**Kick-off: six-axis painting robot arm**

Small foundries and coating shops still spray castings and metal parts by hand. It is bad for the sprayers' lungs, and the coats are uneven. We want a floor-mounted, six-axis painting arm that we can sell to these shops from our catalogue, with our standard drive cabinet. Plan for 300 a year.

**Work**
- Payload 6 kg, including guns, their mount and hoses. Reach 1.4 m from the base axis to the wrist centre.
- Joint speeds from base to flange: 150, 150, 150, 225, 225 and 360°/s.
- The base turns at least 150° each way, and the forearm rolls at least 160° each way.
- Two shifts a day. It must hold the full payload at full reach for as long as a job asks, and must not drop if power fails.

**Interfaces**
- Tool flange to ISO 9409-1-40-4-M6. It carries two automatic spray guns, which clamp on a 10 mm rod.
- The cabinet stands outside the booth: 220 V three-phase, 4,950 W of rated motor power in all. Clean compressed air is available.
- Booth floors are welded steel frames. The foot must fit within 430 mm square, and an exchanged arm's foot must return to its place within 0.2 mm.

**Environment**
- Solvent and paint mist. The electrics must not ignite it (IEC 60079 series). IP54.
- Ready to paint within 5 minutes of switching on.
- Joint positions must survive a year in store without power.

**Handling and cost**
- At most 180 kg with mounting parts and guns, because our fitters carry a 250 kg hoist.
- Build cost of 9,000 euros at this volume, without cabinet and guns. Tooling must pay back within the first year.

**Design reasoning**

**What the shoulder has to hold**

The hardest steady case is the arm stretched level. With the hand stretched too, the payload hangs 1.53 m from the shoulder and alone asks 6 × 9.81 × 1.53 = 90 N m there. The arm's own weight asks far more, so every kilogram beyond the shoulder matters. I split the reach as 170 mm from the base axis to the shoulder, 600 mm of upper arm, then a forearm 660 mm long, offset by 150 mm. That gives 170 + 600 + √(150² + 660²) = 1,447 mm.

A parallel linkage would let the elbow motor sit at the shoulder, but it adds open pivots that collect paint. A spring balancer adds one more thing to keep clean. I choose a plain serial arm, if the shoulder can carry it. My estimate, still to be tested, is 371 N m at the shoulder and 122 N m at the elbow. A cycloidal reducer rated at 410 N m would hold the first without a balancer, but by only about a tenth on an estimate: not shown until the links are weighed.

**Six drives within 4,950 W**

The motors are 1,500, 2,000, 750, 400, 200 and 100 W, which uses the cabinet exactly. Each has a brake to keep the arm up when power fails. J2's must hold 371 / 121 = 3.1 N m; its rating is still to be had from the maker.

- J1 carries no weight, only inertia, about 52 kg m² stretched by estimate. The peak of 1,030 N m brings that to 150°/s in 2.62 × 52 / 1,030 = 0.13 s.
- J2: the motor gives 6.4 × 121 = 774 N m before losses, so the reducer's 410 N m is the limit, against 371.
- J3: 2.4 × 121 = 290 N m from the motor and 167 from the reducer, against 122.
- J4 and J5: the guns' rod hangs 250 mm from the wrist centre, so the payload asks 59 N × 0.25 m = 15 N m, plus the hand's own weight. They are rated at 60 and 34 N m.
- J6 is rated at 11 N m, which allows the payload to sit 11 / 59 = 0.19 m off its axis. The guns stand 92 and 96 mm to either side and nearly balance.

At 150°/s and 121 to 1 the large motors turn at 3,025 rpm; they may run to 4,500. From J1 to J4 the links bolt to the reducers and turn on the reducers' own bearings. A second bearing on the same axis would have to be lined up with them.

**Solvent mist and ordinary motors**

Six explosion-proof motors would add mass where it hurts and use up much of the 9,000 euros. I keep ordinary servos and make the arm one sealed room, held about 1 kPa above the booth. Blue tubes take clean air to the three blind ends: the wrist, the J2 motor and the J3 motor. The air leaves through a flow switch and a relief valve on the connector box. The room is about 18 litres. Four minutes at the proven 50 l/min is 200 litres, or eleven changes, which fits the 5 minutes allowed. A pressure switch cuts power below 0.5 kPa.

**Getting cables through turning joints**

The leads must stay inside that room. They rise through a hollow J1 reducer, in a steel sleeve that keeps them off the turning gear. Under the deck lies a loose loop of 0.92 m, which takes 165° at 180° a metre. A 32 mm conduit then loops past the shoulder, runs through a tunnel in the upper arm and loops again to the elbow.

The wrist's leads must pass J4. Outside the forearm they would hang in the paint, so J4's motor and strain-wave unit are hollow. A fixed acetal tube of 15 mm bore lines them. An Oldham coupling joins the two shafts, as motor and reducer are located by separate bores. In the forearm the leads lie as a coil 50 mm across; about 1.1 m of lead takes 180° of roll.

**A short hand**

A J6 motor in line with the flange would be 100 mm long, and would add 59 × 0.1 = 6 N m to J5 and a cable across the bend. I put both wrist motors in the root of the fork instead, with a toothed belt on each side. J6 goes on through a bevel pair, so the flange lies 110 mm from the bend axis. The price is that J6 turns slightly when J5 moves, which the controller must take out.

The fork holds the J5 unit in one cheek and a ball bearing in the other. The bearing's carrier can shift 0.2 mm any way in its screws' holes and is screwed down once it has found its place, so the two cheek bores need not be exactly in line.

**Iron below, aluminium above**

At 300 a year, sand casting suits the large pieces: patterns cost less than dies, and cores make the tunnels and motor rooms. Welded housings would need more fitting for each arm. Base and turret are ductile iron, where mass doesn't load the shoulder. Upper arm, elbow, forearm and fork are A356 aluminium. Castings get draft, and 3 mm of stock on most milled faces. One belt cover pattern serves both sides of the fork.

The upper arm hangs on nine M10 screws on a 100 mm circle. At 40 kN each and a friction of 0.12 they hold 9 × 40 × 0.12 × 0.05 = 2.2 kN m, twice the peak. A bare 16 mm head would press on the aluminium with 40,000 / 106 = 377 MPa. A 20 mm hardened washer brings that to 183 MPa, and the arm is heat-treated to T6. Sand-cast, that yields at 165 to 205 MPa, so the preload left after settling must be measured; 20 kN a screw holds the peak. Three diamond pins clock the joint and catch a slip in a crash.

Shafts and hubs are turned, most plates and the gaskets laser cut. The J1 pinion is hobbed, case-hardened and ground. Motors, reducers, bearings, belts, bevel gears, seals and connectors are bought.

**Where the base stops**

J1 has a hard stop at 167°, just past its 165° range. A lug under the turret meets a 20 mm pin through the drum wall. Driven into it at peak torque, the lug presses with 1,030 / 0.114 = 9.0 kN, and the pin's root sees 9,000 × 45 / 785 = 520 MPa. Quenched and tempered 42CrMo4 yields at about 650 in this size; the 3 mm root radius lifts the peak to some 800, so only the skin gives. A stretched arm at full speed carries about 180 J. That bends the pin, by an estimated 8 mm at 22 kN, so the pin unscrews from outside and is changed after any hit.

**Putting it together, and into the booth**

The turret gets its reducer and lower seals first, is lowered into the base and is bolted from below. Next come the J1 and J2 drives, the upper arm, the elbow with its drives, the forearm and a wrist built on the bench. The leads go in before the covers close. Every motor lead has a keyed plug behind a cover, and the encoder battery sits on its own lid, reached without unplugging the arm.

A 20 mm steel plate is welded to the booth frame. Two dowels in it place the foot, one in a round hole and one in a slot. Three M10 eyebolt holes serve the hoist.

**Check against the brief**

- Reach 1,447 mm: met. Payload 6 kg: to be tested with the hand stretched and the hoses on, as the joint torques are estimates. J2 works at 371 / 410 = 90% of its rating, the tightest of the six drives. If the weighed arm asks over 410 N m, it must be lightened or J2 get a larger reducer.
- Speeds: met by motor speed, about 3,000 rpm of 4,500 on every axis; cycle times to be tested.
- Base ±165°, roll ±180°: met at the joints, against 150° and 160°; the paint hoses, which run outside the arm, are still to be tested at both ends of travel.
- Hard stops past J1: missed. J2 to J6 have none and rely on the controller, so a fault there could swing the arm past its range and crush a fitter. Before release J2 and J3 must get buffered hard stops just past their ranges, which the model doesn't have. At J2's peak torque alone, a stop 110 mm from its axis, just outside the shoulder's ring, takes 1,030 / 0.11 = 9.4 kN; the swinging arm's energy and weight come on top. Still to be worked out are the buffers' travel, the lugs and walls that bear the blow in turret, upper arm and elbow, and their places clear of conduit and hoses. They are then proved by running into them on the first arm at full speed and payload; they'll add some mass.
- Two shifts: life to be worked out from the makers' ratings, then tested, above all J4's roller bearing, which carries the forearm's whole tilt.
- Holding without power: a brake on every motor; to be tested.
- Tool flange (four M6 on 40 mm), 10 mm gun rod, 220 V and 4,950 W: met.
- Foot 380 mm square, of 430: met. The play on its dowels is 0.05 mm, which leaves 0.15 mm for differences between one arm's holes and the next: to be tested.
- Ignition safety: to be tested and certified; nothing is approved yet. IP54: to be tested.
- Ready in 4 minutes: met by calculation, to be proved on the first arm.
- Positions without power: 5.2 Ah / 0.3 mA = 17,300 h, about two years: met.
- Mass: to be weighed. I estimate 161 kg, but thick iron in base and turret could bring it to some 175, which leaves little under 180 for the stops of J2 and J3; if they don't fit, that iron must be thinned.
- Cost: not costed, and the tooling's payback within a year isn't shown: both need quotes for patterns and parts. Ordinary servos in a purged room, sand castings, catalogue drives and the shared cover pattern serve it.

The hood and belt covers may keep small voids at their thick spots. They carry only the covers' own screws there, but the covers also seal the purged room, so this stays open: the spots must be cored thinner, and the first castings leak-tested.

design.py (build123d, millimetres) builds the pieces and their assembly, and ends with product, the parts list, where each made piece names the folder of its shop programs. Its other words: bodies: what moves as one, the first standing still; joins: how the copies of a body hold; joints: a tree, each at 0 in the pose drawn; couples: gears, screws, belts and cables; cables: drawn only; order: each copy with the way it comes from, and how far; show: about six seconds of the product at work; stands: false if it is held, hung or bolted down; mounted: what a wall, door or bench holds; in_place: wound, tied or threaded where it sits; yearly: how many are made in a year; spec: the ratings, loads, sizes and flows of such a product; drives: what moves each axis; tools: tool points with their payload; unit: two parts of one bought reducer or screw. Part 1 of 5:

FILE: design.py
"""Six-axis painting robot, 1.4 m reach, 6 kg. x is the robot's right, y forward, z up; axis 1 stands on the origin."""
import math
from functools import cache
from typing import NamedTuple

from build123d import *


# ---------------------------------------------------------------- axes and pose
J2_Y, J2_Z = 170, 405  # the shoulder, ahead of axis 1 and above the mounting face
UPPER_ARM, ELBOW_OFFSET, FOREARM, HAND_LENGTH = 600, 150, 660, 110
LEAN, DROOP = 5, 22  # the upper arm from upright, the forearm below level; the flange looks straight down
SOLE_T = 20  # the steel plate that the robot is bolted to, without the booth's frame under it
BASE = Pos(0, 0, SOLE_T)  # on the mounting face
SHOULDER = BASE * Pos(0, J2_Y, J2_Z) * Rot(-LEAN, 0, 0)  # z along the upper arm
ELBOW = SHOULDER * Pos(0, 0, UPPER_ARM) * Rot(LEAN - DROOP, 0, 0)  # y along the forearm
ROLL = ELBOW * Pos(0, 0, ELBOW_OFFSET)  # on axis 4
WRIST = ROLL * Pos(0, FOREARM, 0)  # at the wrist centre
HAND = WRIST * Rot(DROOP, 0, 0)  # -z toward the flange
J2, J4 = (J2_Y, J2_Z), (0, ELBOW_OFFSET)

# ---------------------------------------------------------------- shop standards
DRAFT, STOCK, BLEND, LEAD_IN = 1.2, 3, 6, 0.5
EDGE = 0.5  # cut edges that a hand meets are broken by this much; small pieces are tumbled
SPOT_FACE = 1.5  # stock on a cast seat for a screw's head
GASKET_SHEET, GASKET = 1.5, 1.2  # as cut, and as squeezed
PITCH = {3: 0.5, 4: 0.7, 5: 0.8, 6: 1, 8: 1.25, 10: 1.5, 12: 1.75, 32: 1.5}
TAP_DRILL = {3: 2.5, 4: 3.3, 5: 4.2, 6: 5, 8: 6.8, 10: 8.5, 12: 10.2, 32: 30.5}
CLEAR = {3: 3.4, 4: 4.5, 5: 5.5, 6: 6.6, 8: 9, 10: 11, 12: 14}
HEAD = {3: 5.5, 4: 7, 5: 8.5, 6: 10, 8: 13, 10: 16, 12: 18}
COUNTERBORE = {3: 6, 4: 8, 5: 10, 6: 11, 8: 14, 10: 18}
COUNTERSINK = {3: 6.8, 6: 13.5}
PILOT_PLAY = 0.04  # a spigot is this much under its H7 bore
PRESS, LIGHT_PRESS = 0.02, 0.01  # interference in bored and reamed seats, and on ground ones
SLIDE, FLOAT = 0.01, 0.5  # a ball bearing is pressed on its shaft only: its outer ring's seat is this much wider, and where it floats, this much longer
SLIP = 0.05  # a dowel's loose hole is this much over it
WASHER = {8: (16, 1.6), 10: (20, 2)}  # ISO 7089, hardened
MARK = 4  # width and length of the zero notches: one blade drops into both of a joint's when it stands at zero; but for J3's
CENTRE = ((0, 0),)
UP = (Align.CENTER, Align.CENTER, Align.MIN)
CUT = Mode.SUBTRACT


def sin(a):
    return math.sin(math.radians(a))


def cos(a):
    return math.cos(math.radians(a))


def tan(a):
    return math.tan(math.radians(a))


def ring(pcd, count, start=0, about=(0, 0)):
    """Points on a bolt circle."""
    return [(about[0] + pcd / 2 * cos(start + k * 360 / count), about[1] + pcd / 2 * sin(start + k * 360 / count)) for k in range(count)]


def triples(pcd, spread, about=(0, 0)):
    """Three groups of three points, as on a cycloidal reducer's output."""
    return [p for turn in (-spread, 0, spread) for p in ring(pcd, 3, 60 + turn, about)]


def corners(u, v, about=(0, 0)):
    return [(about[0] + a * u, about[1] + b * v) for a in (1, -1) for b in (1, -1)]


def rounded(w, h, r, about=(0, 0)):
    return [(about[0] + a * w / 2, about[1] + b * h / 2, r) for a, b in ((1, 1), (-1, 1), (-1, -1), (1, -1))]


class Seam(NamedTuple):
    """A set of screws along an axis: their heads bear at seat, they enter the thread at mouth."""
    axis: str
    m: int
    length: int
    seat: float
    mouth: float
    at: list

    @property
    def way(self):
        return 1 if self.seat > self.mouth else -1

    @property
    def floor(self):
        """Where the full thread ends, two pitches past the screw's tip."""
        return self.seat - self.way * (self.length + 2 * PITCH[self.m])


class Pins(NamedTuple):
    """Dowels across a joint's face: pressed into the piece on the side tight (1 or -1), loose in the other."""
    axis: str
    d: int
    length: int
    face: float
    tight: int
    at: list

    def hole(self, pressed):
        """Its diameter, and where it ends."""
        return self.d + (-PRESS if pressed else SLIP), self.face + self.tight * (1 if pressed else -1) * (self.length / 2 + 1)


class Plug(NamedTuple):
    """A taper screw plug DIN 906, and its hole."""
    d: int
    pitch: float
    drill: float
    length: int
    thread: int


class Servo(NamedTuple):
    """An AC servo with brake and absolute encoder: square frame, pilot, bolt circle, shaft, and its three lengths."""
    name: str
    frame: int
    pilot: int
    pcd: int
    m: int
    flange: int
    shaft: int
    reach: int
    stator: int
    brake: int
    encoder: int
    grams: int
    key: int = 0
    bore: int = 0


class Cycloid(NamedTuple):
    """A two-stage cycloidal reducer; steps are measured back from its output face: case, flange, flange's seat, end."""
    name: str
    flange: int
    body: int
    output: int
    bore: int
    steps: tuple
    grams: int


# ---------------------------------------------------------------- bought drives
J1_SERVO = Servo("AC servo motor 100 frame, 1.5 kW, 4.8 N m, 3000 rpm rated, 4500 at most, 24 V brake, absolute encoder", 100, 95, 115, 8, 12, 19, 45, 120, 32, 29, 5400, key=6)
J2_SERVO = Servo("AC servo motor 130 frame, 2 kW, 6.4 N m, 3000 rpm rated, 4500 at most, 24 V brake, absolute encoder", 130, 110, 145, 8, 12, 22, 55, 112, 34, 29, 8000, key=6)
J3_SERVO = Servo("AC servo motor 80 frame, 750 W, 2.4 N m, 3000 rpm rated, 4500 at most, 24 V brake, absolute encoder", 80, 70, 90, 5, 8, 19, 35, 90, 32, 26, 3100, key=6)
J4_SERVO = Servo("hollow-shaft AC servo motor 60 frame, 400 W, 1.27 N m, 3000 rpm rated, 4500 at most, 24 V brake, absolute encoder", 60, 50, 70, 4, 7, 26, 18, 70, 24, 18, 1700, bore=20)
J5_SERVO = Servo("AC servo motor 60 frame, 200 W, 0.64 N m, 3000 rpm rated, 4500 at most, 24 V brake, absolute encoder", 60, 50, 70, 4, 7, 11, 30, 54, 26, 20, 1150)
J6_SERVO = Servo("AC servo motor 40 frame, 100 W, 0.32 N m, 3000 rpm rated, 4500 at most, 24 V brake, absolute encoder", 40, 30, 46, 4, 6, 8, 30, 56, 25, 19, 620)
SERVO_PILOT, FLAT = 3, 0.5  # height of a motor's pilot; depth of a flat for a set screw
J1_RV = Cycloid("hollow cycloidal reducer size 40, 40.33 to 1, 410 N m, with main bearings and centre gear", 190, 160, 130, 36, (6, 22, 44, 56), 9600)
J2_RV = Cycloid("cycloidal reducer size 40, 121 to 1, 410 N m, with main bearings and input gear", 190, 160, 130, 38, (6, 16, 36, 66), 9500)
J3_RV = Cycloid("cycloidal reducer size 20, 121 to 1, 167 N m, with main bearings and input gear", 145, 122, 100, 33, (6, 14, 30, 56), 4700)
J4_OD = 115  # the J4 strain wave unit: flange diameter
J4_FT = 9  # flange thickness
J4_PCD = 102  # flange bolt circle
J4_N = 12  # flange screws
J4_HOLE = 4.5  # flange screw holes
J4_BODY = 90  # body diameter below and above the flange, h7 below
J4_DEPTH = 27.5  # body below the seat
J4_OUTZ = 21  # output face above the seat
J4_SPIGOT = 5  # the output stands this far out of the body
J4_L = 55.5  # length of the hollow shaft, which is the length over all
J4_BORE = 29  # free bore for cables
J4_SHAFT = 35  # shaft diameter at the output
J4_OUTD = 76  # output face diameter
J4_ROLLER = 6  # its crossed rollers
J4_OPCD = 57  # output bolt circle
J4_ON = 12  # output threads
J4_OM = 4  # output thread
J4_IND = 42  # input end diameter, h7
J4_IPCD = 35.5  # input bolt circle
J4_IM = 3  # input threads, six, for a pulley or rotor
RV_RATIO, J4_RATIO, J5_RATIO, J6_RATIO = 121, 80, 80, 50
RUN = 0.4  # gap between the parts of a bought unit
CORD, GLAND_DEPTH, GLAND_WIDTH, OUTPUT_RING = 2, 1.6, 3, 56  # an O-ring in the end of each cycloidal case, and one under its output face
END_PLAY = 0.1  # a case stops on its flange, and its end stays this far off the seat's floor
J1_OUTPUT_RING = 76  # it takes in the old grease's way out
GREASE_PLUG, DRAIN_PLUG = Plug(8, 1, 7, 8, 10), Plug(12, 1.5, 10.5, 10, 13)

# ---------------------------------------------------------------- base
FOOT, FOOT_CORNER, FOOT_T = 380, 122, 16
DRUM_D, DRUM_BORE, DRUM_TOP = 298, 274, 211
DECK, DECK_SEAT, DECK_UNDER, SPOT_D = (74, 90), 92, 72, 136  # carries the J1 reducer
PAD_W, PAD_FACE, PAD_BOTTOM, PAD_TOP = 148, -165, 20, 208
WINDOW_W, WINDOW_Z = 96, (26, 70)  # cable way from the box
RIB_ANGLE, RIB_W, RIB_R = 30, 32, 174
FLOOR_SCREWS = Seam("z", 12, 35, FOOT_T, 0, corners(150, 112) + corners(112, 150))
DOWEL_D, DOWEL_BORE, DOWEL_L, DOWEL_DEPTH, DOWELS = 12, 12.05, 28, 10, [(172, 0), (-172, 0)]
DOWEL_SLOT = rounded(DOWEL_D + 2, DOWEL_BORE, DOWEL_D / 2, DOWELS[1])  # the second dowel only clocks the foot
LID_D, LID_T, LID_SEAT, SOLE_HOLE = 296, 2, 6, 302  # the base's bottom cover comes out through the sole plate
WINDOW_AT, BUNDLE_D, CLIP_Y, CLIP_T, CLIP_W = 47, 28, -117, 2.5, 15  # the harness under the deck, and its clip
CLIP_Z = WINDOW_AT + BUNDLE_D / 2 + CLIP_T
LOOP_D, LOOP_Z = 244, 24  # the harness lies in a loose loop there: 0.92 m from clip to tie take J1's 165 degrees at 180 a metre
DECK_PLUGS = ring(210, 4, 45)  # these holes hold the casting on the mill, and taper plugs seal them
MOUTH_D, MOUTH_Z, V_RING_SEAT, V_RING_Z = 270, 189, 282, (196, 204)  # the drum's mouth, and the V-ring that closes it
WEEP_D, WEEP_AT = 6, (-30, DECK[1] + 3.5)  # what passes the V-ring runs out through the drum's front wall; the deck is tight
GALLERY_D, GALLERY_DEPTH, PORT_D, PORT_R = 70, 2, 7, 30  # J1's old grease leaves under the reducer
J1_DRAIN, DRAIN_RIB = ((0, 81), 146, PORT_R - 2), 22  # and through the deck to the front: place, plug's face, inner end
DRAIN_RIB_END = 62  # the rib round that way runs on into the deck's hub
# The J1 hard stop, at 167 degrees: a flanged pin through the drum's left wall, which a lug under the turret meets. The stretched arm's 180 J at full speed
# bend the tough pin by 8 mm at 22 kN; after any hit it is unscrewed from outside, looked at and changed
STOP_AT, STOP_FACE, STOP_INSIDE, STOP_SPOT, STOP_PAD_W = (0, 152), -165, -150, 78, 88
STOP_FLANGE, STOP_FLANGE_T, STOP_BORE, STOP_SPIGOT = 74, 12, 40, 6
STOP_PIN, STOP_ROOT, STOP_TIP, STOP_LEVER = 20, 3, -108, 45  # its neck and root radius, its tip, and from its root to where the lug bears
STOP_D, STOP_H, STOP_LUG, STOP_LUG_Z = 28, 40, (36, 24), 140  # the buffer on it, and the lug
J1_PIN_D, J1_PIN_AT, J1_PIN_DEPTH = 6, ring(310, 1, 180 - RIB_ANGLE), 12  # at zero a pin drops through the turret's flange into the left rib
SLEEVE_D, SLEEVE_BORE, SLEEVE_FLANGE, SLEEVE_T, SLEEVE_TOP = 35, 29, 60, 5, 222
SLEEVE_CORD, SLEEVE_ROOT, SLEEVE_GROOVE, SLEEVE_FLARE = 1.5, 32.6, (80, 82), 1

# ---------------------------------------------------------------- connector box
BOX_W, BOX_H, BOX_Z, BOX_R, BOX_BACK, BOX_WALL = 144, 186, 115, 14, -272, 6
BOX_RIM = PAD_FACE - GASKET
SOCKETS = [(31, 120), (-31, 120)]  # size 16B bulkhead housings: power right, encoders left
SOCKET_FLANGE, SOCKET_BODY, SOCKET_CUTOUT, SOCKET_H, HOOD_H = (44, 113), (43, 93), (35, 82), 29, 76
CODING, CODING_D, CODING_H = (13.5, 38.5), 4, 8  # coding pins, on opposite diagonals in the two
LATCH_PEG, LATCH_PEGS = 4, [(v, SOCKET_H + 4) for v in (30, -30)]  # the lever shuts over these on the hood
VENT_Y, VENT_STEM, VENT_BORE = -184, 16, 8  # the purge air's relief valve
FLOW_D, FLOW_Z, FLOW_THREAD, FLOW_LEAD_Z = 26, (160, 200), 11, 172  # the flow switch on its stem, inside the box: all air that leaves passes it
SAFE_AT, SAFE_SEAT, SAFE_SPOT, SAFE_M, SAFE_TAIL = (-204, 44), -70, 22, 16, 19  # the two switches' own M12 socket, in the box's left side
SWITCH_AT, SWITCH_Z, SWITCH_D, SWITCH_H, SWITCH_M = (-36, -238), 33, 30, 22, 10  # the pressure switch, on the box's floor
SWITCH_PADS = [(SWITCH_AT, 32, SWITCH_Z, 1), ((0, VENT_Y), 24, FLOW_Z[1], -1)]  # each switch is screwed home on a milled pad: place, size, face, and the way it looks
HATCH_AT, HATCH, HATCH_WINDOW, HATCH_T = (-219, BOX_Z), (76, 102), (48, 86), 5  # the battery's lid on the box's left side
HATCH_SEAT, HATCH_PAD = -68, -57
HATCH_X = HATCH_SEAT - GASKET
BOARD, BOARD_Z, STANDOFF, BOARD_T = (90, 46), 128, 8, 1.6  # encoder backup board
BOARD_HOLES, BOARD_IN, BOARD_OUT = corners(40, 18), -34, 30  # its screws, the pack's plug and the encoders' plug
PACK, PACK_EARS = (60, 34, 18), 37  # two lithium cells in a holder, on that lid

# ---------------------------------------------------------------- turret
FLANGE_D, FLANGE_Z = 326, (213, 229)
SKIRT_D, SKIRT_Z, BOSS_D = 264, 197, 208  # below the flange
BOSS_ROOT = 12  # the fillet from boss to skirt keeps a full wall round the J1 shaft seal's seat
BELLY_D, BELLY_TOP = V_RING_SEAT - 3, FLANGE_Z[0] - 1  # the step over the V-ring: it keeps a full wall round the tub's floor and the J1 motor's pad
TUB_W, TUB_R, TUB_FRONT, TUB_WALL, TUB_FLOOR, TUB_RIM = 188, 141, 72, 8, 215, 324
COLUMN_FRONT = [(128, FLANGE_Z[1]), (150, 300), (180, 330)]
POST_X, POST_Y, POST_TOP = (80, 131), (-100, -70), 320
OUTLET, OUTLET_D, OUTLET_FACE = (10, 277), 86, 135
J1_AT, J1_FACE = (0, -72), 212  # the J1 motor
J1_SEAT, J1_END = DECK_SEAT + J1_RV.steps[2], DECK_SEAT + J1_RV.steps[3] + END_PLAY
CHAMBER_D, CHAMBER_TOP, PINION_POCKET, POCKET_FLOOR = 140, 184, 44, 154  # grease chamber
MODULE, PINION_TEETH, CENTRE_TEETH, BACKLASH, GEAR_Z = 1.5, 24, 72, 0.1, (167, 180)
PINION_HUB, PINION_NECK, PINION_Z = 40, 30, (166, 181, 197, 207)  # teeth, neck, seal track
WASHER_D, WASHER_T = 28, 4  # the hardened washer that clamps the pinion and closes its keyway
J1_SEAL, SLEEVE_SEAL, J2_SEAL, J3_SEAL, SEAL_W = (40, 62), (35, 52), (35, 52), (30, 47), 7
J1_SEAL_Z = 196
GEAR_BEARING, GEAR_SHOULDER = (45, 58, 7), 49  # bearing 6809 over the centre gear
GEAR_SEAT_Z = CHAMBER_TOP + GEAR_BEARING[2] + FLOAT
SLEEVE_SEAL_Z = GEAR_SEAT_Z + SEAL_W + 0.5
J2_DRUM, J2_ROOM, J2_LEFT, J2_RING, J2_RING_X, SHROUD = 186, 172, -112, 202, 58, 115
J2_FACE, J2_CHAMBER, J2_CHAMBER_X = 30, 130, 50
ARM_IN, OUTPUT_X = 118, 122  # the upper arm's hub faces, and the reducers' output faces in their pilots
J2_END, J3_END = (OUTPUT_X - rv.steps[3] - END_PLAY for rv in (J2_RV, J3_RV))
J1_FILLER = (62, 20), TUB_FLOOR, CHAMBER_TOP - 1  # grease in, above the gears
J2_FILLER = (J2_CHAMBER_X, J2_Z), J2_Y + 97, J2_Y + J2_CHAMBER / 2 - 5  # grease in at the drum's front: place, plug's face, inner end
TIE_POST, TIE_Z = (6.4, 12, 30), 234  # the harness is tied to it above the sleeve
FIXTURE_HOLES = [(0, -151), *corners(128, 52)[1::2]]  # they hold the casting on the mill, and screws blank them
PLATE_W, PLATE_H, PLATE_Z, PLATE_T = 98, 56, 285, 0.8  # rating plate
# Three M10 eyebolts lift the robot, two on the shoulder drum and one on the post; set screws blank their holes
EYE_M, EYE_DEPTH, EYE_SPOT, EYE_Z, EYE_BOSS_Z = 10, 18, 26, J2_Z + 92, J2_Z + 79
DRUM_EYES, POST_EYE = [(40, J2_Y), (-80, J2_Y)], (116, sum(POST_Y) / 2)  # there a DIN 580 ring, 45 across, turns clear of the hood

# ---------------------------------------------------------------- hood and caps
HOOD_RIM, HOOD_WALL, HOOD_FRONT = TUB_RIM + GASKET, 5, 68
ROOF_Z, ROOF_W, ROOF_SLOPE, EAVE_SLOPE, HIP_Z = 465, 120, 16, 40, 374
FLUTE_W = 13
SHOULDER_CAP_DEPTH, SHOULDER_CAP_EDGE, ELBOW_CAP_DEPTH, ELBOW_CAP_EDGE, CAP_WALL = 45, 20, 21, 8, 5

# ---------------------------------------------------------------- upper arm
ARM_PARTING = 120
ARM_LEVELS = [  # x, radius at the shoulder, half widths low and high, radius at the elbow
    (120, 90, 85, 76, 78), (133, 89.5, 84.5, 75.5, 77.5), (146, 89, 84, 75, 77), (159, 88, 83, 74, 76.5), (168, 86, 73, 64, 75),
    (176, 84, 63, 54, 73), (179, 83, 48, 40, 71.5), (188, 79, 42, 34, 67), (198, 74, 36, 28, 62), (200, 68, 28, 20, 56)]
ARM_WAIST = (200, 480)
ARM_HUB_D = (J2_RV.body + 6, J3_RV.flange)  # the two hubs on its inner face
HUB_WELL = (14, 6)  # the mouth of each grease way: a fixture screw lies sunk in it while the hub is milled
ARM_ROOM = [(128, 75), (155, 73), (168, 58), (174, 40), (192, 26)]  # x, half width at its lower end
ARM_ROOM_Z, ARM_ROOM_TAPER = (74, 535), 13
SHOULDER_RECESS, SHOULDER_FLOOR, SHOULDER_TIP = 63, 182, (125, 22)  # radius, floor, and the tunnel's mouth: place and radius
ELBOW_RECESS, ELBOW_FLOOR, ELBOW_TIP = 51, 175, (UPPER_ARM - 88, 21)
CONDUIT_D, CLAMP_Z, CLAMP_W, CLAMP_T, CLAMP_EAR = 32, 60, 78, 14, 26
CLAMP_BORE = CONDUIT_D - 0.6
CLAMP_X, CLAMP_CROWN, CLAMP_EYE = SHOULDER_FLOOR + CLAMP_BORE / 2, 12, 5
TUNNEL_X, TUNNEL_END, MOUTH_SLOPE, CONDUIT_BEND = 147, 491, 60, 3 * CONDUIT_D  # the conduit's line in the tunnel, and where and how it leaves
WEAR_RING, WEAR_RING_AT, WEAR_WAY = (40, 24), 48, 44  # a rubber ring on it in that mouth: size, how far along the slope, and its way

# ---------------------------------------------------------------- elbow
J3_DRUM, J3_ROOM, J3_LEFT = 158, 140, -100
J3_FACE, J3_CHAMBER, J3_CHAMBER_X = 40, 107, 58
WALL_PLUGS = ring(96, 4, 270)[:3]  # these holes beside the J3 motor hold the casting on the mill, and taper plugs seal them
J3_FILLER = (J3_CHAMBER_X + 2, 4), -77.5, 4 - J3_CHAMBER / 2
NECK_W, NECK_Y, NECK_WALL = 90, (-74, 58), 7
NECK_HOLES, NECK_HOLE_D, NECK_HOLE_DEPTH = corners(35, 21, (0, 55)), 3, 4  # for the rivets of a second plate
HEAD_SIZE, HEAD_BACK, HEAD_SHOULDER, HEAD_ROOM = 122, -80, 30, 108  # the box that holds the J4 motor
COLLAR_D, COLLAR_Y = 128, (88, 128)
INLET, INLET_D, INLET_FACE = (-12, 142), 64, 94
J4_FACE, J4_WALL, J4_SEAT = 56, 68, 112
COVER_T, COVER_BEVEL, COVER_WALL, DOME_D, DOME_H = 16, 10, 5, 76, 28
COVER_RIM = HEAD_BACK - GASKET
# An Oldham coupling joins the J4 motor to its reducer: a clamp hub, an acetal disc and a flange. It takes up 0.3 of offset and has 1 of end play
COUPLING_D, COUPLING_BORE, MOTOR_HUB_Y, DISC_Y, COUPLING_Y = 48, 27, (J4_FACE + SERVO_PILOT + 2, 69.5), (70, 74), (74.5, 80.5)
DOG_W, DOG_H, DOG_BORE, DOG_PLAY, DISC_ROOT, DISC_CORNER, HUB_SLIT = 8, 4, 38, 0.02, 16.5, 2, 2
MOTOR_HUB_MIDDLE = sum(MOTOR_HUB_Y) / 2
J4_BACK = J4_FACE - J4_SERVO.stator - J4_SERVO.brake - J4_SERVO.encoder
GUIDE_D, GUIDE_BORE, GUIDE_FLARE, GUIDE_PLAY, GUIDE_Y = 18, 15, 1, 0.3, (J4_BACK - 12, 150)  # the fixed tube through J4's motor and reducer
GUIDE_FLANGE, GUIDE_FLANGE_T, GUIDE_SPIGOT = 48, 4, 2

# ---------------------------------------------------------------- forearm and fork
HUB_D, HUB_Y, HUB_PILOT, HUB_FLOOR = 124, (129, 152), 80, 149
TUBE_ROOT, TUBE_END, TUBE_FLANGE_T, TUBE_WALL = 124, 104, 10, 6
ROOT_PCD, FORK_PCD = 113, 90  # a driver on the root's screws passes the front flange
TUBE_ROWS = [(162, 44), (185, 41.5), (230, 39.5), (400, 38)]  # y, outer radius
FORK_BACK, FORK_PILOT, TUBE_SPIGOT = -250, 76, 2.5
GROMMET_SHEET, GROMMET, GROMMET_BORE, GRIP_D, GRIP_THROAT, GRIP_PCD = 5, 4.2, 30, 3.5, 2.5, 48  # as cut and as squeezed; its keyholes grip the leads
GRIP_ANGLES = (288, 216, 144, 72, 0)
# The wrist's four leads and its purge tube lie in the forearm as one heat-set coil. Their 1.1 m from tie to grommet take J4's 180 degrees at 165 a metre,
# and the coil stretches by 150 to let the wrist stand off
COIL_D, COIL_Y, COIL_TURNS = 50, (202, 388), 4.75
COIL_RUN_IN, COIL_RUN_OUT = (21, 186, 50), 45  # a point on the way in: radius, place and degrees before the first turn; and degrees after the last
FORK_FLOOR = FORK_BACK + TUBE_SPIGOT + GROMMET
FORK_W, FORK_H, FORK_REAR, FORK_REAR_R, FORK_NECK = 116, 110, -222, 36, 96
SLOT_W, SLOT_BACK = 74, -86
BAY_Y, BAY_WINDOW, BAY_POCKET, BAY_H, BAY_SEAT = (-206, -92), 66, 87, 94, 44  # motor bay
BELT_PITCH, BELT_W, PULLEY_TEETH, J5_SPAN, J6_SPAN = 3, 9, 30, 171, 114  # HTD 3M
PULLEY_X, PULLEY_HUB, PULLEY_HUB_L, PULLEY_FLANGE, PULLEY_FLANGE_T, PULLEY_FACE = 54, 22, 7.5, 32, 1.2, 10.3
MOTOR_PLATE_T, MOTOR_PLATE_H, J5_PLATE_W, J6_PLATE_W, PLATE_SLOT = 4, 86, 64, 42, 3
BELT_COVER_H, BELT_COVER_DEPTH, BELT_COVER_WALL, BELT_COVER_EDGE = 105, 22, 4, 11
J5_FLANGE, J5_BODY, J5_OUTPUT, J5_X = 86, 68, 54, (26, 35, 46, 52)  # flat strain wave unit 20: output face, case, seat, flange

# ---------------------------------------------------------------- wrist and tool
BODY_W, BODY_R, BODY_BOTTOM, BODY_BORE, BODY_WEB = 68, 36, -68, 42, 19
J6_BODY, J6_FLANGE, J6_NOSE, J6_OUTPUT, J6_Z = 58, 67, 56, 44, (-36, -76, -92, -96)  # gearhead 17: top, flange, nose, output face
BEVEL_TEETH, BEVEL_MODULE, BEVEL_FACE, BEVEL_BACK, BEVEL_BORE, BEVEL_HOLE = 20, 1, 4.3, 20, 6, 26
SUPPORT, SMALL = (40, 62, 12), (8, 16, 5)  # sealed bearings 6908 and 688
# The 6908 runs in a carrier that is screwed to the left cheek as the J5 unit is to the right. The carrier finds its place on the bearing before its screws are tightened,
# and two M4 screws jack it off, with the bearing on its lip, to bare the trunnion's screws
CARRIER_X, CARRIER_LIP, CARRIER_PLAY, JACK_M, JACK_HOLES = (40, 57), 58, 0.6, 4, ring(77, 2, 90)
BEVEL_PLUGS = [("y", (-10, -8), BODY_R, 15), ("z", (-10, 0), BODY_R - 0.5, 18)]  # the mitre gears run in grease: in at the front, out at the top
BODY_MARK, BODY_MARK_DEPTH = -44, 1.5  # the wrist body's zero groove runs down its left side from here
J6_FLUTES, J6_FLUTE_D = ring(J6_NOSE + 1, 8, 22.5), 6
TRUNNION_X, TRUNNION_FLANGE, TRUNNION_NOSE, TRUNNION_SHOULDER, TRUNNION_MOUTH = (22, 28, 39, 44, 60), 60, 24, 45, 25  # to the left of the centre
TRUNNION_BORE, NOTCH_W, NOTCH_DEPTH, NOTCH_ANGLE = 13, 6, 4.6, DROOP
CIRCLIP, OUTER_BEARING_X, COLLAR, SPACER_BORE, SHAFT_X = (37.5, 1.75, 1.85), 51, 10.4, 8.1, (7, 74)
# The outer 688 is pressed home on a spacer between the inner rings, and its seat is deeper by the shaft's end play, so that neither bearing is preloaded
BEARING_SPACER_X, SHAFT_PLAY = (TRUNNION_X[0] + SMALL[2], OUTER_BEARING_X - SMALL[2]), 0.1
OUTER_SEAT_FLOOR = BEARING_SPACER_X[1] - SHAFT_PLAY
TOOL_D, TOOL_TOP = 56, -93
TOOL_SPIGOT, TOOL_RECESS, TOOL_PIN = (50, 6), (25, 10.5), 6  # ISO 9409-1-40-4-M6: 50 h8 by 6, and 25 H7, clear for 6 over the screws' heads
POST_PLATE_T, POST, POST_LENGTH, ROD_D, ROD_BORE, ROD_X, ROD_UP = 8, 24, 146, 10, 10.05, (-118, 122), 14
POST_TOP_Z = -HAND_LENGTH - POST_PLATE_T
ROD_Z = POST_TOP_Z - POST_LENGTH + ROD_UP
GUN_X, GUN_TILT = (-92, 96), 28
ROD_FLAT, ROD_FLAT_W, POST_COLLAR = 1, 12, 5  # flats under the three set screws

# Socket screws are class 12.9; all, and the set screws, go in with medium threadlocker, which also seals the through holes.
LUG_T = 1  # an earth wire's ring terminal
J1_OUTPUT_SCREWS = Seam("z", 10, 35, DECK_UNDER, DECK_SEAT, ring(96, 8, 22.5))
J1_CASE_SCREWS = Seam("z", 8, 35, DECK_SEAT + J1_RV.steps[1], J1_SEAT, ring(175, 8, 22.5))
J1_MOTOR_SCREWS = Seam("z", 8, 25, J1_FACE + J1_SERVO.flange, J1_FACE, ring(J1_SERVO.pcd, 4, 45, J1_AT))
PINION_SCREW = Seam("z", 6, 16, PINION_Z[0] - WASHER_T, J1_FACE - J1_SERVO.reach, [J1_AT])
SLEEVE_SCREWS = Seam("z", 4, 12, DECK_UNDER - SLEEVE_T, DECK_UNDER, ring(48, 3, 30))
LID_SCREWS = Seam("z", 4, 10, LID_SEAT - GASKET - LID_T, LID_SEAT, ring(LID_D - 10, 12, 15))
STOP_HOLES = ring(58, 4, 45)
STOP_SCREWS = Seam("x", 8, 25, STOP_FACE - STOP_FLANGE_T, STOP_FACE, [(STOP_AT[0] + y, STOP_AT[1] + z) for y, z in STOP_HOLES])
CLIP_SCREW = Seam("z", 6, 12, CLIP_Z - CLIP_T, CLIP_Z, [(-25, CLIP_Y)])
TIE_SCREW = Seam("z", 6, 40, TUB_FLOOR + TIE_POST[2], TUB_FLOOR, [(0, 30)])
BOX_SCREWS = Seam("y", 5, 20, BOX_RIM - 10, PAD_FACE, corners(61, 55, (0, BOX_Z)))
SOCKET_SCREWS = Seam("y", 4, 10, BOX_BACK - 4, BOX_BACK, [p for s in SOCKETS for p in corners(16, 51.5, s)])
BOARD_SCREWS = Seam("y", 3, 16, PAD_FACE - STANDOFF - BOARD_T, PAD_FACE, [(x, BOARD_Z + z) for x, z in BOARD_HOLES])
PACK_SCREWS = Seam("x", 4, 8, HATCH_X + 3, HATCH_X, [(HATCH_AT[0], HATCH_AT[1] + v) for v in (PACK_EARS, -PACK_EARS)])
HATCH_SCREWS = Seam("x", 4, 12, HATCH_X - HATCH_T, HATCH_SEAT, corners(31, 37, HATCH_AT))
EARTH_SCREW = Seam("y", 6, 10, PAD_FACE - LUG_T, PAD_FACE, [(30, 84)])
HOOD_SCREWS = Seam("z", 5, 20, HOOD_RIM + 9, TUB_RIM, [(61, -115), (-61, -115), (84, -30), (-84, -30)])
BLANKING_SCREWS = Seam("z", 8, 12, FLANGE_Z[1], FLANGE_Z[1] - 1, FIXTURE_HOLES)
J2_CASE_SCREWS = Seam("x", 8, 35, OUTPUT_X - J2_RV.steps[1], OUTPUT_X - J2_RV.steps[2], ring(175, 12, 15, J2))
J2_MOTOR_SCREWS = Seam("x", 8, 25, J2_FACE - J2_SERVO.flange, J2_FACE, ring(J2_SERVO.pcd, 4, 45, J2))
J2_OUTPUT_SCREWS = Seam("x", 10, 65, SHOULDER_FLOOR - 10, OUTPUT_X, triples(100, 27))
J2_GEAR_SCREW = Seam("x", 6, 35, J2_FACE + J2_SERVO.reach + 23, J2_FACE + J2_SERVO.reach, [J2])
SHOULDER_CAP_SCREWS = Seam("x", 5, 20, J2_LEFT - GASKET - 10, J2_LEFT, ring(170, 4, 0, J2))
CLAMP_SCREWS = Seam("x", 6, 40, SHOULDER_FLOOR + CLAMP_EAR, SHOULDER_FLOOR, [(30, CLAMP_Z), (-30, CLAMP_Z)])
J3_OUTPUT_SCREWS = Seam("x", 8, 60, ELBOW_FLOOR - 8, OUTPUT_X, triples(74, 30, (0, UPPER_ARM)))
J3_CASE_SCREWS = Seam("x", 6, 30, OUTPUT_X - J3_RV.steps[1], OUTPUT_X - J3_RV.steps[2], ring(134, 12, 15))
J3_MOTOR_SCREWS = Seam("x", 5, 16, J3_FACE - J3_SERVO.flange, J3_FACE, ring(J3_SERVO.pcd, 4, 45))
J3_GEAR_SCREW = Seam("x", 6, 45, J3_FACE + J3_SERVO.reach + 33, J3_FACE + J3_SERVO.reach, CENTRE)
ELBOW_CAP_SCREWS = Seam("x", 5, 16, J3_LEFT - GASKET - 6, J3_LEFT, ring(140, 4, 45))
J4_CASE_SCREWS = Seam("y", 4, 20, J4_SEAT + J4_FT, J4_SEAT, ring(J4_PCD, J4_N, 0, J4))
J4_MOTOR_SCREWS = Seam("y", 4, 16, J4_FACE - J4_SERVO.flange, J4_FACE, ring(J4_SERVO.pcd, 4, 45, J4))
COVER_SCREWS = Seam("y", 5, 16, COVER_RIM - 6, HEAD_BACK, corners(52, 52, J4))
GUIDE_SCREWS = Seam("y", 3, 10, J4_BACK - GUIDE_FLANGE_T, J4_BACK, ring(40, 4, 45))
HOSE_CLIP_SCREW = Seam("x", 6, 45, HEAD_SIZE / 2 + TIE_POST[2] + CLIP_T, HEAD_SIZE / 2, [(60, ELBOW_OFFSET + 14)])
COUPLING_SCREWS = Seam("y", 3, 8, COUPLING_Y[0], J4_SEAT + J4_OUTZ + 1 - J4_L, ring(J4_IPCD, 6))
HUB_SCREW = Seam("x", 3, 16, 6, -HUB_SLIT / 2, [(MOTOR_HUB_MIDDLE, 18.5)])
J4_OUTPUT_SCREWS = Seam("y", 4, 16, 144, J4_SEAT + J4_OUTZ, ring(J4_OPCD, J4_ON))
ROOT_SCREWS = Seam("y", 5, 20, HUB_Y[1] + TUBE_FLANGE_T, HUB_Y[1], ring(ROOT_PCD, 8, 22.5))
FORK_SCREWS = Seam("y", 5, 20, FORK_BACK - TUBE_FLANGE_T, FORK_BACK, ring(FORK_PCD, 6))
J5_CASE_SCREWS = Seam("x", 3, 14, J5_X[3], J5_X[2], ring(77, 8, 22.5))
CARRIER_SCREWS = J5_CASE_SCREWS._replace(seat=-J5_X[3], mouth=-J5_X[2])
J5_OUTPUT_SCREWS = Seam("x", 4, 16, BODY_WEB, J5_X[0], ring(32, 8, 22.5))
J5_MOTOR_SCREWS = Seam("x", 4, 12, BAY_SEAT - J5_SERVO.flange, BAY_SEAT, ring(J5_SERVO.pcd, 4, 45, (-J5_SPAN, 0)))
J6_MOTOR_SCREWS = Seam("x", 4, 10, J6_SERVO.flange - BAY_SEAT, -BAY_SEAT, ring(J6_SERVO.pcd, 4, 45, (-J6_SPAN, 0)))
J5_PLATE_SCREWS = Seam("x", 4, 12, BAY_SEAT + MOTOR_PLATE_T, BAY_SEAT, corners(20, 38, (-J5_SPAN, 0)))
J6_PLATE_SCREWS = Seam("x", 4, 12, -BAY_SEAT - MOTOR_PLATE_T, -BAY_SEAT, corners(10, 38, (-J6_SPAN, 0)))
BELT_COVER_HOLES = [*ring(95, 1, 50), *ring(95, 1, -50)] + [(-70, 45), (-70, -45), (-214, 14), (-214, -14)]
RIGHT_COVER_SCREWS = Seam("x", 4, 14, FORK_W / 2 + GASKET + 5, FORK_W / 2, BELT_COVER_HOLES)
LEFT_COVER_SCREWS = Seam("x", 4, 14, -FORK_W / 2 - GASKET - 5, -FORK_W / 2, BELT_COVER_HOLES)
TRUNNION_SCREWS = Seam("x", 3, 12, -TRUNNION_X[2], -BODY_W / 2, ring(51, 4, 45))
J6_CASE_SCREWS = Seam("z", 4, 16, J6_Z[1], BODY_BOTTOM, ring(76, 4, 45))
J6_OUTPUT_SCREWS = Seam("z", 4, 12, TOOL_RECESS[1] - HAND_LENGTH, J6_Z[3], ring(17, 6))
TOOL_SCREWS = Seam("z", 6, 16, POST_TOP_Z, -HAND_LENGTH, ring(40, 4))
TOOL_PIN_AT = ring(40, 1, 45)
POST_SCREWS = Seam("z", 4, 16, -HAND_LENGTH - 4, POST_TOP_Z, ring(14, 2, 45))
POST_EARTH_SCREW = Seam("y", 6, 10, POST / 2 + LUG_T, POST / 2, [(0, ROD_Z + 24)])
PLATE_RIVETS, PLATE_SCREW_L = corners(43, 22), 4

# ---------------------------------------------------------------- dowels: they clock each link, and carry a crash's torque at J2 and J3
HUB_DOWEL, CLOCK_PIN = (8, 20), (4, 10)
DIAMOND_D, DIAMOND_W, DIAMOND_ANGLE = 7.95, 6.8, 60  # a hub dowel's head: over its lands, over its relief, and between its flanks
J1_PINS = Pins("z", *HUB_DOWEL, DECK_SEAT, -1, ring(96, 1))
J2_PINS = Pins("x", *HUB_DOWEL, OUTPUT_X, 1, ring(100, 3))
J3_PINS = Pins("x", *HUB_DOWEL, OUTPUT_X, 1, ring(74, 3, 0, (0, UPPER_ARM)))
J4_PINS = Pins("y", *CLOCK_PIN, J4_OUTPUT_SCREWS.mouth, 1, ring(66, 1, 15))
ROOT_PINS = Pins("y", *CLOCK_PIN, HUB_Y[1], -1, ring(ROOT_PCD, 1))
FORK_PINS = Pins("y", *CLOCK_PIN, FORK_BACK, 1, ring(FORK_PCD, 1, 90))
J5_PINS = Pins("x", *CLOCK_PIN, J5_X[0], -1, ring(46, 1, 90))
J6_PINS = Pins("z", *CLOCK_PIN, J6_Z[3], -1, ring(34, 1, 225))


# ================================================================ features
def spot(axis, h, p=(0, 0)):
    """The point h along an axis; p gives the other two coordinates, in the order x, y, z."""
    return Vector({"x": (h, *p), "y": (p[0], h, p[1]), "z": (*p, h)}[axis])


def facing(axis, h, way=1, p=(0, 0)):
    """A place at that point whose z looks along the axis, and whose x is the first of the other two."""
    return Location(Plane(spot(axis, h, p), x_dir=spot(axis, 0, (1, 0)), z_dir=spot(axis, way)))


def level(axis, h):
    """A sketch plane across the axis whose u and v are the other two coordinates."""
    return Plane(facing(axis, h, -1 if axis == "y" else 1))


def outline(plane, points):
    """A closed sketch through points (u, v) or (u, v, corner radius)."""
    if sum(p[0] * q[1] - p[1] * q[0] for p, q in zip(points, points[1:] + points[:1])) < 0:
        points = points[::-1]
    with BuildSketch() as sketch:
        Polygon(*[p[:2] for p in points], align=None)
        for u, v, *radius in points:
            if radius and radius[0]:
                fillet(sketch.vertices().sort_by_distance((u, v, 0))[0], radius[0])
    return plane * sketch.sketch.face()


def prism(axis, points, a, b, draft=0, mode=Mode.ADD):
    """An outline extruded from a to b; with draft it narrows toward b."""
    plane = Plane(facing(axis, a, 1 if b > a else -1))
    flip = round(plane.y_dir.dot(spot(axis, 0, (0, 1))))
    extrude(outline(plane, [(u, flip * v, *r) for u, v, *r in points]), abs(b - a), taper=draft, mode=mode)


def block(x, y, z, mode=Mode.ADD):
    with Locations(tuple(sum(span) / 2 for span in (x, y, z))):
        Box(*(abs(span[1] - span[0]) for span in (x, y, z)), mode=mode)


def barrel(axis, d, a, b, at=CENTRE, mode=Mode.ADD):
    with Locations(*[facing(axis, min(a, b), 1, p) for p in at]):
        Cylinder(d / 2, abs(b - a), align=UP, mode=mode)


def turned(axis, profile, at=CENTRE, mode=Mode.ADD):
    """A profile of (radius, place along the axis[, corner radius]) revolved about each point."""
    with BuildPart(mode=Mode.PRIVATE) as one:
        revolve(outline(Plane.XZ, profile), Axis.Z)
    with Locations(*[facing(axis, 0, 1, p) for p in at]):
        add(one.part, mode=mode)


def seat(axis, d, mouth, floor, at=CENTRE):
    """A bore with a lead-in at its mouth."""
    out = 1 if mouth > floor else -1
    turned(axis, [(0, floor), (d / 2, floor), (d / 2, mouth - out * LEAD_IN), (d / 2 + LEAD_IN, mouth), (0, mouth)], at, CUT)


def tap(axis, m, mouth, floor, at, through=False):
    """Tapped holes; a blind one is drilled two pitches deeper and ends in the drill's point."""
    if through:
        return barrel(axis, m, mouth, floor, at, CUT)
    out, r = 1 if mouth > floor else -1, TAP_DRILL[m] / 2
    end = floor - out * 2 * PITCH[m]
    turned(axis, [(0, mouth), (m / 2, mouth), (m / 2, floor), (r, floor), (r, end), (0, end - out * r * tan(20))], at, CUT)


def tapped(seam, through=None):
    tap(seam.axis, seam.m, seam.mouth, seam.floor if through is None else through, seam.at, through is not None)


def drilled(seam, sunk_from=None):
    """Clearance holes for a seam, counterbored from a face if one is given."""
    barrel(seam.axis, CLEAR[seam.m], seam.seat, seam.mouth, seam.at, CUT)
    if sunk_from is not None:
        barrel(seam.axis, COUNTERBORE[seam.m], sunk_from, seam.seat, seam.at, CUT)


def countersunk(seam):
    r = COUNTERSINK[seam.m] / 2
    turned(seam.axis, [(0, seam.seat), (r, seam.seat), (0, seam.seat - seam.way * r)], seam.at, CUT)


def pinned(pins, pressed):
    d, floor = pins.hole(pressed)
    seat(pins.axis, d, pins.face, floor, pins.at)


def grease_way(axis, at, face, end, plug=GREASE_PLUG):
    """A drilled passage, tapped at its mouth for a taper plug whose top lies at face."""
    out, r = 1 if face > end else -1, plug.drill / 2
    turned(axis, [(0, face), (r, face), (r, end), (0, end - out * r * tan(31))], [at], CUT)
    barrel(axis, plug.d, face + out * STOCK, face - out * plug.thread, [at], CUT)


def zero_notch(axis, a, b, inner, outer):
    """A slot from a to b along the axis, whose cutter runs in from the point outer to the point inner."""
    middle, way = (Vector(inner) + Vector(outer)) / 2, Vector(outer) - Vector(inner)
    with BuildSketch(level(axis, a)) as slot, Locations(middle):
        SlotCenterToCenter(way.length, MARK, math.degrees(math.atan2(way.Y, way.X)))
    extrude(slot.sketch, abs(b - a), dir=spot(axis, b - a).normalized(), mode=CUT)


def output_gland(axis, face, into, at=CENTRE, d=OUTPUT_RING):
    """The groove of the O-ring under a reducer's output face."""
    turned(axis, rounded(GLAND_WIDTH, GLAND_DEPTH, 0, (d / 2, face + into * GLAND_DEPTH / 2)), at, CUT)


def flute(axis, at, out, a, b, width=FLUTE_W, mode=CUT):
    """A cast channel for a screw's head, from its floor at a; it opens toward out (degrees) and widens toward b."""
    local = [(30, width / 2), (-width / 2, width / 2, width / 2 - 0.2), (-width / 2, -width / 2, width / 2 - 0.2), (30, -width / 2)]
    prism(axis, [(at[0] + u * cos(out) - v * sin(out), at[1] + u * sin(out) + v * cos(out), *r) for u, v, *r in local], a, b, -DRAFT, mode)


def boss(axis, d, a, b, at, mode=Mode.ADD):
    """Round bosses with draft, d across at a and wider toward b."""
    turned(axis, [(0, a), (d / 2, a), (d / 2 + abs(b - a) * tan(DRAFT), b), (0, b)], at, mode)


def creases(part):
    """The edges at which a part's faces meet at an angle."""
    meeting = {}
    for face in part.faces():
        for edge in face.edges():
            meeting.setdefault(edge, []).append(face.normal_at(edge @ 0.5))
    return [edge for edge, normals in meeting.items() if normals[0].get_angle(normals[-1]) > 3]


def rim_of(part, axis, h):
    """The outline of a part's largest face that lies at h, across the axis."""
    way = spot(axis, 1)
    faces = [face for face in part.faces().filter_by(Axis((0, 0, 0), way)) if abs(face.center().dot(way) - h) < 0.01]
    return max(faces, key=lambda face: face.area).outer_wire()

def gear_face(teeth):
    """An involute spur gear of 20 degrees, with a tooth on x."""
    pitch = MODULE * teeth / 2
    base, tip, root = pitch * cos(20), pitch + MODULE, pitch - 1.25 * MODULE
    involute = lambda r: math.degrees(math.sqrt(max((r / base) ** 2 - 1, 0)) - math.acos(min(base / r, 1)))
    half = lambda r: 90 / teeth - math.degrees(BACKLASH / 2 / pitch) + involute(pitch) - involute(r)
    low, toe = pitch - 0.8 * MODULE, math.degrees(0.25 * MODULE / root)
    with BuildSketch() as gear:
        with BuildLine():
            for k in range(teeth):
                at = lambda r, a: (r * cos(k * 360 / teeth + a), r * sin(k * 360 / teeth + a))
                for s in (1, -1):
                    Line(at(root, s * (half(low) + toe)), at(low, s * half(low)))
                    ThreePointArc(*[at(r, s * half(r)) for r in (low, pitch, tip)])
                Line(at(tip, -half(tip)), at(tip, half(tip)))
                Line(at(root, half(low) + toe), at(root, 360 / teeth - half(low) - toe))
        make_face()
    return gear.sketch


# ================================================================ base
def octagon(half, corner):
    return [(s * x, s * y, 30) for s in (1, -1) for x, y in ((half, corner), (corner, half), (-corner, half), (-half, corner))]


SOLE_PLAN = octagon(FOOT / 2 - 1, FOOT_CORNER - 0.5)


def make_sole_plate():
    """Welded to the booth's frame on site."""
    with BuildPart() as plate:
        prism("z", SOLE_PLAN, 0, SOLE_T)
        barrel("z", SOLE_HOLE, 0, SOLE_T, mode=CUT)
        barrel("z", DOWEL_D - PRESS, 0, SOLE_T, DOWELS, CUT)
        tap("z", FLOOR_SCREWS.m, SOLE_T, 0, FLOOR_SCREWS.at, True)
    return plate.part


@cache
def base_form():
    """The base as cast, before its core is taken away; it parts under the foot."""
    top = DRUM_TOP + STOCK
    rib = rounded(60, RIB_W, 7, (RIB_R - 30, 0))
    with BuildPart() as base:
        turned("z", [(0, FOOT_T), (DRUM_D / 2, FOOT_T), (DRUM_D / 2 - top * tan(1), top), (0, top)])
        for s in (1, -1):  # side ribs
            prism("z", [(s * (u * cos(RIB_ANGLE) - v * sin(RIB_ANGLE)), u * sin(RIB_ANGLE) + v * cos(RIB_ANGLE), r) for u, v, r in rib], FOOT_T, top, 1)
            fillet([e for e in base.edges(Select.NEW) if e.length > DRUM_TOP / 2], BLEND + 2)
        prism("z", rounded(PAD_W, 80, 7, (0, PAD_FACE - 7 + 40)), FOOT_T, PAD_TOP, 1)  # pad for the connector box
        fillet([e for e in base.edges(Select.NEW) if e.length > PAD_W + 20], BLEND + 2)
        prism("z", rounded(60, STOP_PAD_W, 7, (STOP_FACE - 2 * STOCK + 30, 0)), FOOT_T, PAD_TOP, 1)  # pad for the J1 stop
        fillet([e for e in base.edges(Select.NEW) if e.length > PAD_W + 20], BLEND + 2)
        prism("z", octagon(FOOT / 2, FOOT_CORNER), -STOCK, FOOT_T, DRAFT)
        fillet(base.faces().filter_by(Axis.Z).group_by(Axis.Z)[1][0].inner_wires()[0].edges(), BLEND - 2)
    return base.part


@cache
def base_room():
    r, mouth = DRUM_BORE / 2, MOUTH_D / 2 - STOCK
    with BuildPart() as room:
        turned("z", [(0, -STOCK - 1), (r, -STOCK - 1), (r, DECK[0], 6), (68, DECK[0], 3), (63, DECK_UNDER - STOCK), (14, DECK_UNDER - STOCK),
                     (14, DECK_SEAT + 4), (72, DECK_SEAT + 4), (78, DECK[1], 3), (r, DECK[1], 6), (r, MOUTH_Z - 5, 3), (mouth, MOUTH_Z), (mouth, DRUM_TOP + STOCK + 1), (0, DRUM_TOP + STOCK + 1)])
        for low, high in ((WINDOW_Z[0] - 4, DECK[0] - 2), (DECK[1] + 8, MOUTH_Z - 7)):  # pockets behind the pads
            prism("y", rounded(100, high - low, 10, (0, (low + high) / 2)), -110, PAD_FACE + 16)
            prism("x", rounded(STOP_PAD_W - 24, high - low, 10, (0, (low + high) / 2)), -110, STOP_INSIDE)
        prism("y", rounded(WINDOW_W, WINDOW_Z[1] - WINDOW_Z[0], 10, (0, sum(WINDOW_Z) / 2)), -120, PAD_FACE - 9)
        barrel("y", DRAIN_RIB, r + 1, DRAIN_RIB_END, J1_DRAIN[:1], CUT)
        boss("z", 16, CLIP_Z, DECK[0] + 1, CLIP_SCREW.at, CUT)
    return room.part


def make_base():
    with BuildPart() as base:
        add(base_form())
        add(base_room(), mode=CUT)
        barrel("z", 2 * FOOT, -STOCK, 0, mode=CUT)
        barrel("z", 2 * FOOT, DRUM_TOP, DRUM_TOP + STOCK, mode=CUT)
        block((-PAD_W / 2 - 1, PAD_W / 2 + 1), (PAD_FACE - 10, PAD_FACE), (PAD_BOTTOM, DRUM_TOP), CUT)
        for z in (0, DRUM_TOP):
            chamfer(rim_of(base.part, "z", z).edges(), EDGE)
        chamfer(rim_of(base.part, "y", PAD_FACE).edges().sort_by(Axis.Z)[1:], EDGE)
        barrel("z", SPOT_D, DECK_UNDER - STOCK, DECK_UNDER, mode=CUT)
        seat("z", J1_RV.output, DECK_SEAT + 4, DECK_SEAT)
        seat("z", SLEEVE_D, DECK_UNDER, DECK_SEAT)
        output_gland("z", DECK_SEAT, -1, d=J1_OUTPUT_RING)
        pinned(J1_PINS, True)
        barrel("z", GALLERY_D, DECK_SEAT - GALLERY_DEPTH, DECK_SEAT, mode=CUT)
        barrel("z", PORT_D, J1_DRAIN[0][1], DECK_SEAT, [(0, PORT_R)], CUT)
        grease_way("y", *J1_DRAIN, DRAIN_PLUG)
        for p in DECK_PLUGS:
            grease_way("z", p, DECK[1], DECK[0])
        barrel("z", MOUTH_D, MOUTH_Z - 5, DRUM_TOP, mode=CUT)
        seat("z", V_RING_SEAT, DRUM_TOP, V_RING_Z[0])
        barrel("y", WEEP_D, DRUM_D / 2, DRUM_BORE / 2 - 12, [WEEP_AT], CUT)
        seat("z", J1_PIN_D, DRUM_TOP, DRUM_TOP - J1_PIN_DEPTH, J1_PIN_AT)
        barrel("x", STOP_SPOT, STOP_FACE, STOP_FACE - 2 * STOCK, [STOP_AT], CUT)
        seat("x", STOP_BORE, STOP_FACE, STOP_INSIDE, [STOP_AT])
        tapped(STOP_SCREWS, STOP_INSIDE)
        seat("z", LID_D + 2, 0, LID_SEAT)
        seat("z", DOWEL_BORE, 0, DOWEL_DEPTH, DOWELS[:1])
        prism("z", DOWEL_SLOT, 0, DOWEL_DEPTH, mode=CUT)
        for seam in (FLOOR_SCREWS, J1_OUTPUT_SCREWS):
            drilled(seam)
        for seam in (SLEEVE_SCREWS, LID_SCREWS, CLIP_SCREW, BOX_SCREWS, BOARD_SCREWS, EARTH_SCREW):
            tapped(seam)
    return base.part


def make_stop_pin():
    """Its flange bears on the base at z = 0."""
    r, pilot, tip, top = STOP_PIN / 2, (STOP_BORE - PILOT_PLAY) / 2, STOP_FACE - STOP_TIP, STOP_FLANGE_T
    with BuildPart() as pin:
        turned("z", [(0, tip), (r - 1, tip), (r, tip + 2), (r, -STOP_SPIGOT, STOP_ROOT), (pilot - LEAD_IN, -STOP_SPIGOT), (pilot, LEAD_IN - STOP_SPIGOT), (pilot, 0),
                     (STOP_FLANGE / 2, 0), (STOP_FLANGE / 2, top - 1), (STOP_FLANGE / 2 - 1, top), (0, top)])
        barrel("z", CLEAR[STOP_SCREWS.m], 0, top, STOP_HOLES, CUT)
    return pin.part


def make_base_cover():
    with BuildPart() as cover:
        barrel("z", LID_D, 0, LID_T)
        barrel("z", CLEAR[4], 0, LID_T, LID_SCREWS.at, CUT)
    return cover.part


@cache
def box_form():
    with BuildPart() as box:
        prism("y", rounded(BOX_W, BOX_H, BOX_R, (0, BOX_Z)), BOX_RIM + STOCK, BOX_BACK, DRAFT)
        fillet(box.faces().sort_by(Axis.Y)[0].edges(), 2.5)
    return box.part


@cache
def box_room():
    with BuildPart() as room:
        prism("y", rounded(BOX_W - 2 * BOX_WALL, BOX_H - 2 * BOX_WALL, BOX_R - 4, (0, BOX_Z)), BOX_RIM + STOCK, BOX_BACK + BOX_WALL, DRAFT)
        fillet(room.faces().sort_by(Axis.Y)[0].edges(), 3)
        for x, z in BOX_SCREWS.at:  # lugs
            flute("y", (x, z), 0 if x > 0 else 180, BOX_RIM + STOCK, BOX_BACK, 14)
        block((-BOX_W / 2, HATCH_PAD), (BOX_BACK, BOX_RIM + STOCK), [z for _, z in BOX_SCREWS.at[:2]], CUT)  # the lid's pad
        for (x, y), size, face, way in SWITCH_PADS:  # they run on to the back wall, which feeds them
            block((x - size / 2, x + size / 2), (BOX_BACK, y + size / 2), (face + way * STOCK, BOX_Z - way * BOX_H / 2), CUT)
    return room.part


VENT_FACE, VENT_SEAT = BOX_Z + BOX_H / 2 - 1, 20
HATCH_RECESS, HATCH_OPENING = rounded(HATCH[0] + 2, HATCH[1] + 2, 9, HATCH_AT), rounded(*HATCH_WINDOW, 7, HATCH_AT)


def make_connector_box():
    with BuildPart() as box:
        add(box_form())
        add(box_room(), mode=CUT)
        barrel("y", 300, BOX_RIM, BOX_RIM + STOCK, [(0, BOX_Z)], CUT)
        for at in SOCKETS:
            prism("y", rounded(*SOCKET_CUTOUT, 4.5, at), BOX_BACK, BOX_BACK + BOX_WALL + 1, mode=CUT)
        drilled(BOX_SCREWS, BOX_BACK)
        tapped(SOCKET_SCREWS, BOX_BACK + BOX_WALL + 1)
        for place, size, face, way in SWITCH_PADS:
            prism("z", rounded(size + 2, size + 2, 0, place), face, face + way * STOCK, mode=CUT)
        barrel("z", VENT_SEAT, VENT_FACE, VENT_FACE + 2, [(0, VENT_Y)], CUT)
        tap("z", 12, VENT_FACE, VENT_FACE - BOX_WALL - 1, [(0, VENT_Y)], True)
        tap("z", SWITCH_M, BOX_Z - BOX_H / 2, SWITCH_Z, [SWITCH_AT], True)
        barrel("x", SAFE_SPOT, -BOX_W / 2, SAFE_SEAT, [SAFE_AT], CUT)
        tap("x", SAFE_M, SAFE_SEAT, HATCH_PAD, [SAFE_AT], True)
        prism("x", HATCH_RECESS, -BOX_W / 2, HATCH_SEAT, mode=CUT)
        prism("x", HATCH_OPENING, HATCH_SEAT, HATCH_PAD + 1, mode=CUT)
        tapped(HATCH_SCREWS)
    return box.part


def make_battery_lid():
    with BuildPart() as lid:
        prism("z", rounded(*HATCH, 8, HATCH_AT), 0, HATCH_T)
        barrel("z", CLEAR[HATCH_SCREWS.m], 0, HATCH_T, HATCH_SCREWS.at, CUT)
        tap("z", PACK_SCREWS.m, HATCH_T, 0, PACK_SCREWS.at, True)
    return lid.part


def make_cable_sleeve():
    """Keeps the harness off the turning centre gear, and the grease off the harness; its top is hardened and ground for the lip seal."""
    low, r, bore = DECK_UNDER - SLEEVE_T, SLEEVE_D / 2 - PILOT_PLAY / 2, SLEEVE_BORE / 2
    with BuildPart() as sleeve:
        turned("z", [(bore, low + SLEEVE_FLARE), (bore + SLEEVE_FLARE, low), (SLEEVE_FLANGE / 2, low), (SLEEVE_FLANGE / 2, DECK_UNDER), (r, DECK_UNDER),
                     (r, SLEEVE_TOP - 3), (r - 1, SLEEVE_TOP), (bore + SLEEVE_FLARE, SLEEVE_TOP), (bore, SLEEVE_TOP - SLEEVE_FLARE)])
        turned("z", [(h, z) for h, way in ((SLEEVE_ROOT / 2, 1), (r + 1, -1)) for z in SLEEVE_GROOVE[::way]], mode=CUT)
        drilled(SLEEVE_SCREWS)
    return sleeve.part


# ================================================================ turret
def tub_plan(z, inset=0, front=TUB_FRONT):
    """The plan of the motor tub and its hood at a height: straight sides, and a back that is round about axis 1."""
    inset += (z - FLANGE_Z[1]) * tan(DRAFT)
    half, r = TUB_W / 2 - inset, TUB_R - inset
    y = -math.sqrt(r * r - half * half)
    with BuildSketch(Plane.XY.offset(z)) as plan:
        with BuildLine():
            Polyline((half, y), (half, front), (-half, front), (-half, y))
            ThreePointArc((-half, y), (0, -r), (half, y))
        make_face()
        fillet(plan.vertices(), 9 - inset / 2)
    face = plan.sketch.face()
    return face if face.normal_at().Z > 0 else -face


def gable(drop=0):
    """The roof's section at the hood's front."""
    eave = ROOF_Z - 60 * tan(EAVE_SLOPE) - drop / cos(EAVE_SLOPE)
    ridge = ROOF_W / 2 - drop * tan(EAVE_SLOPE / 2)
    return [(ROOF_W / 2 + 60, 200), (ROOF_W / 2 + 60, eave), (ridge, ROOF_Z - drop, 8), (-ridge, ROOF_Z - drop, 8), (-ROOF_W / 2 - 60, eave), (-ROOF_W / 2 - 60, 200)]
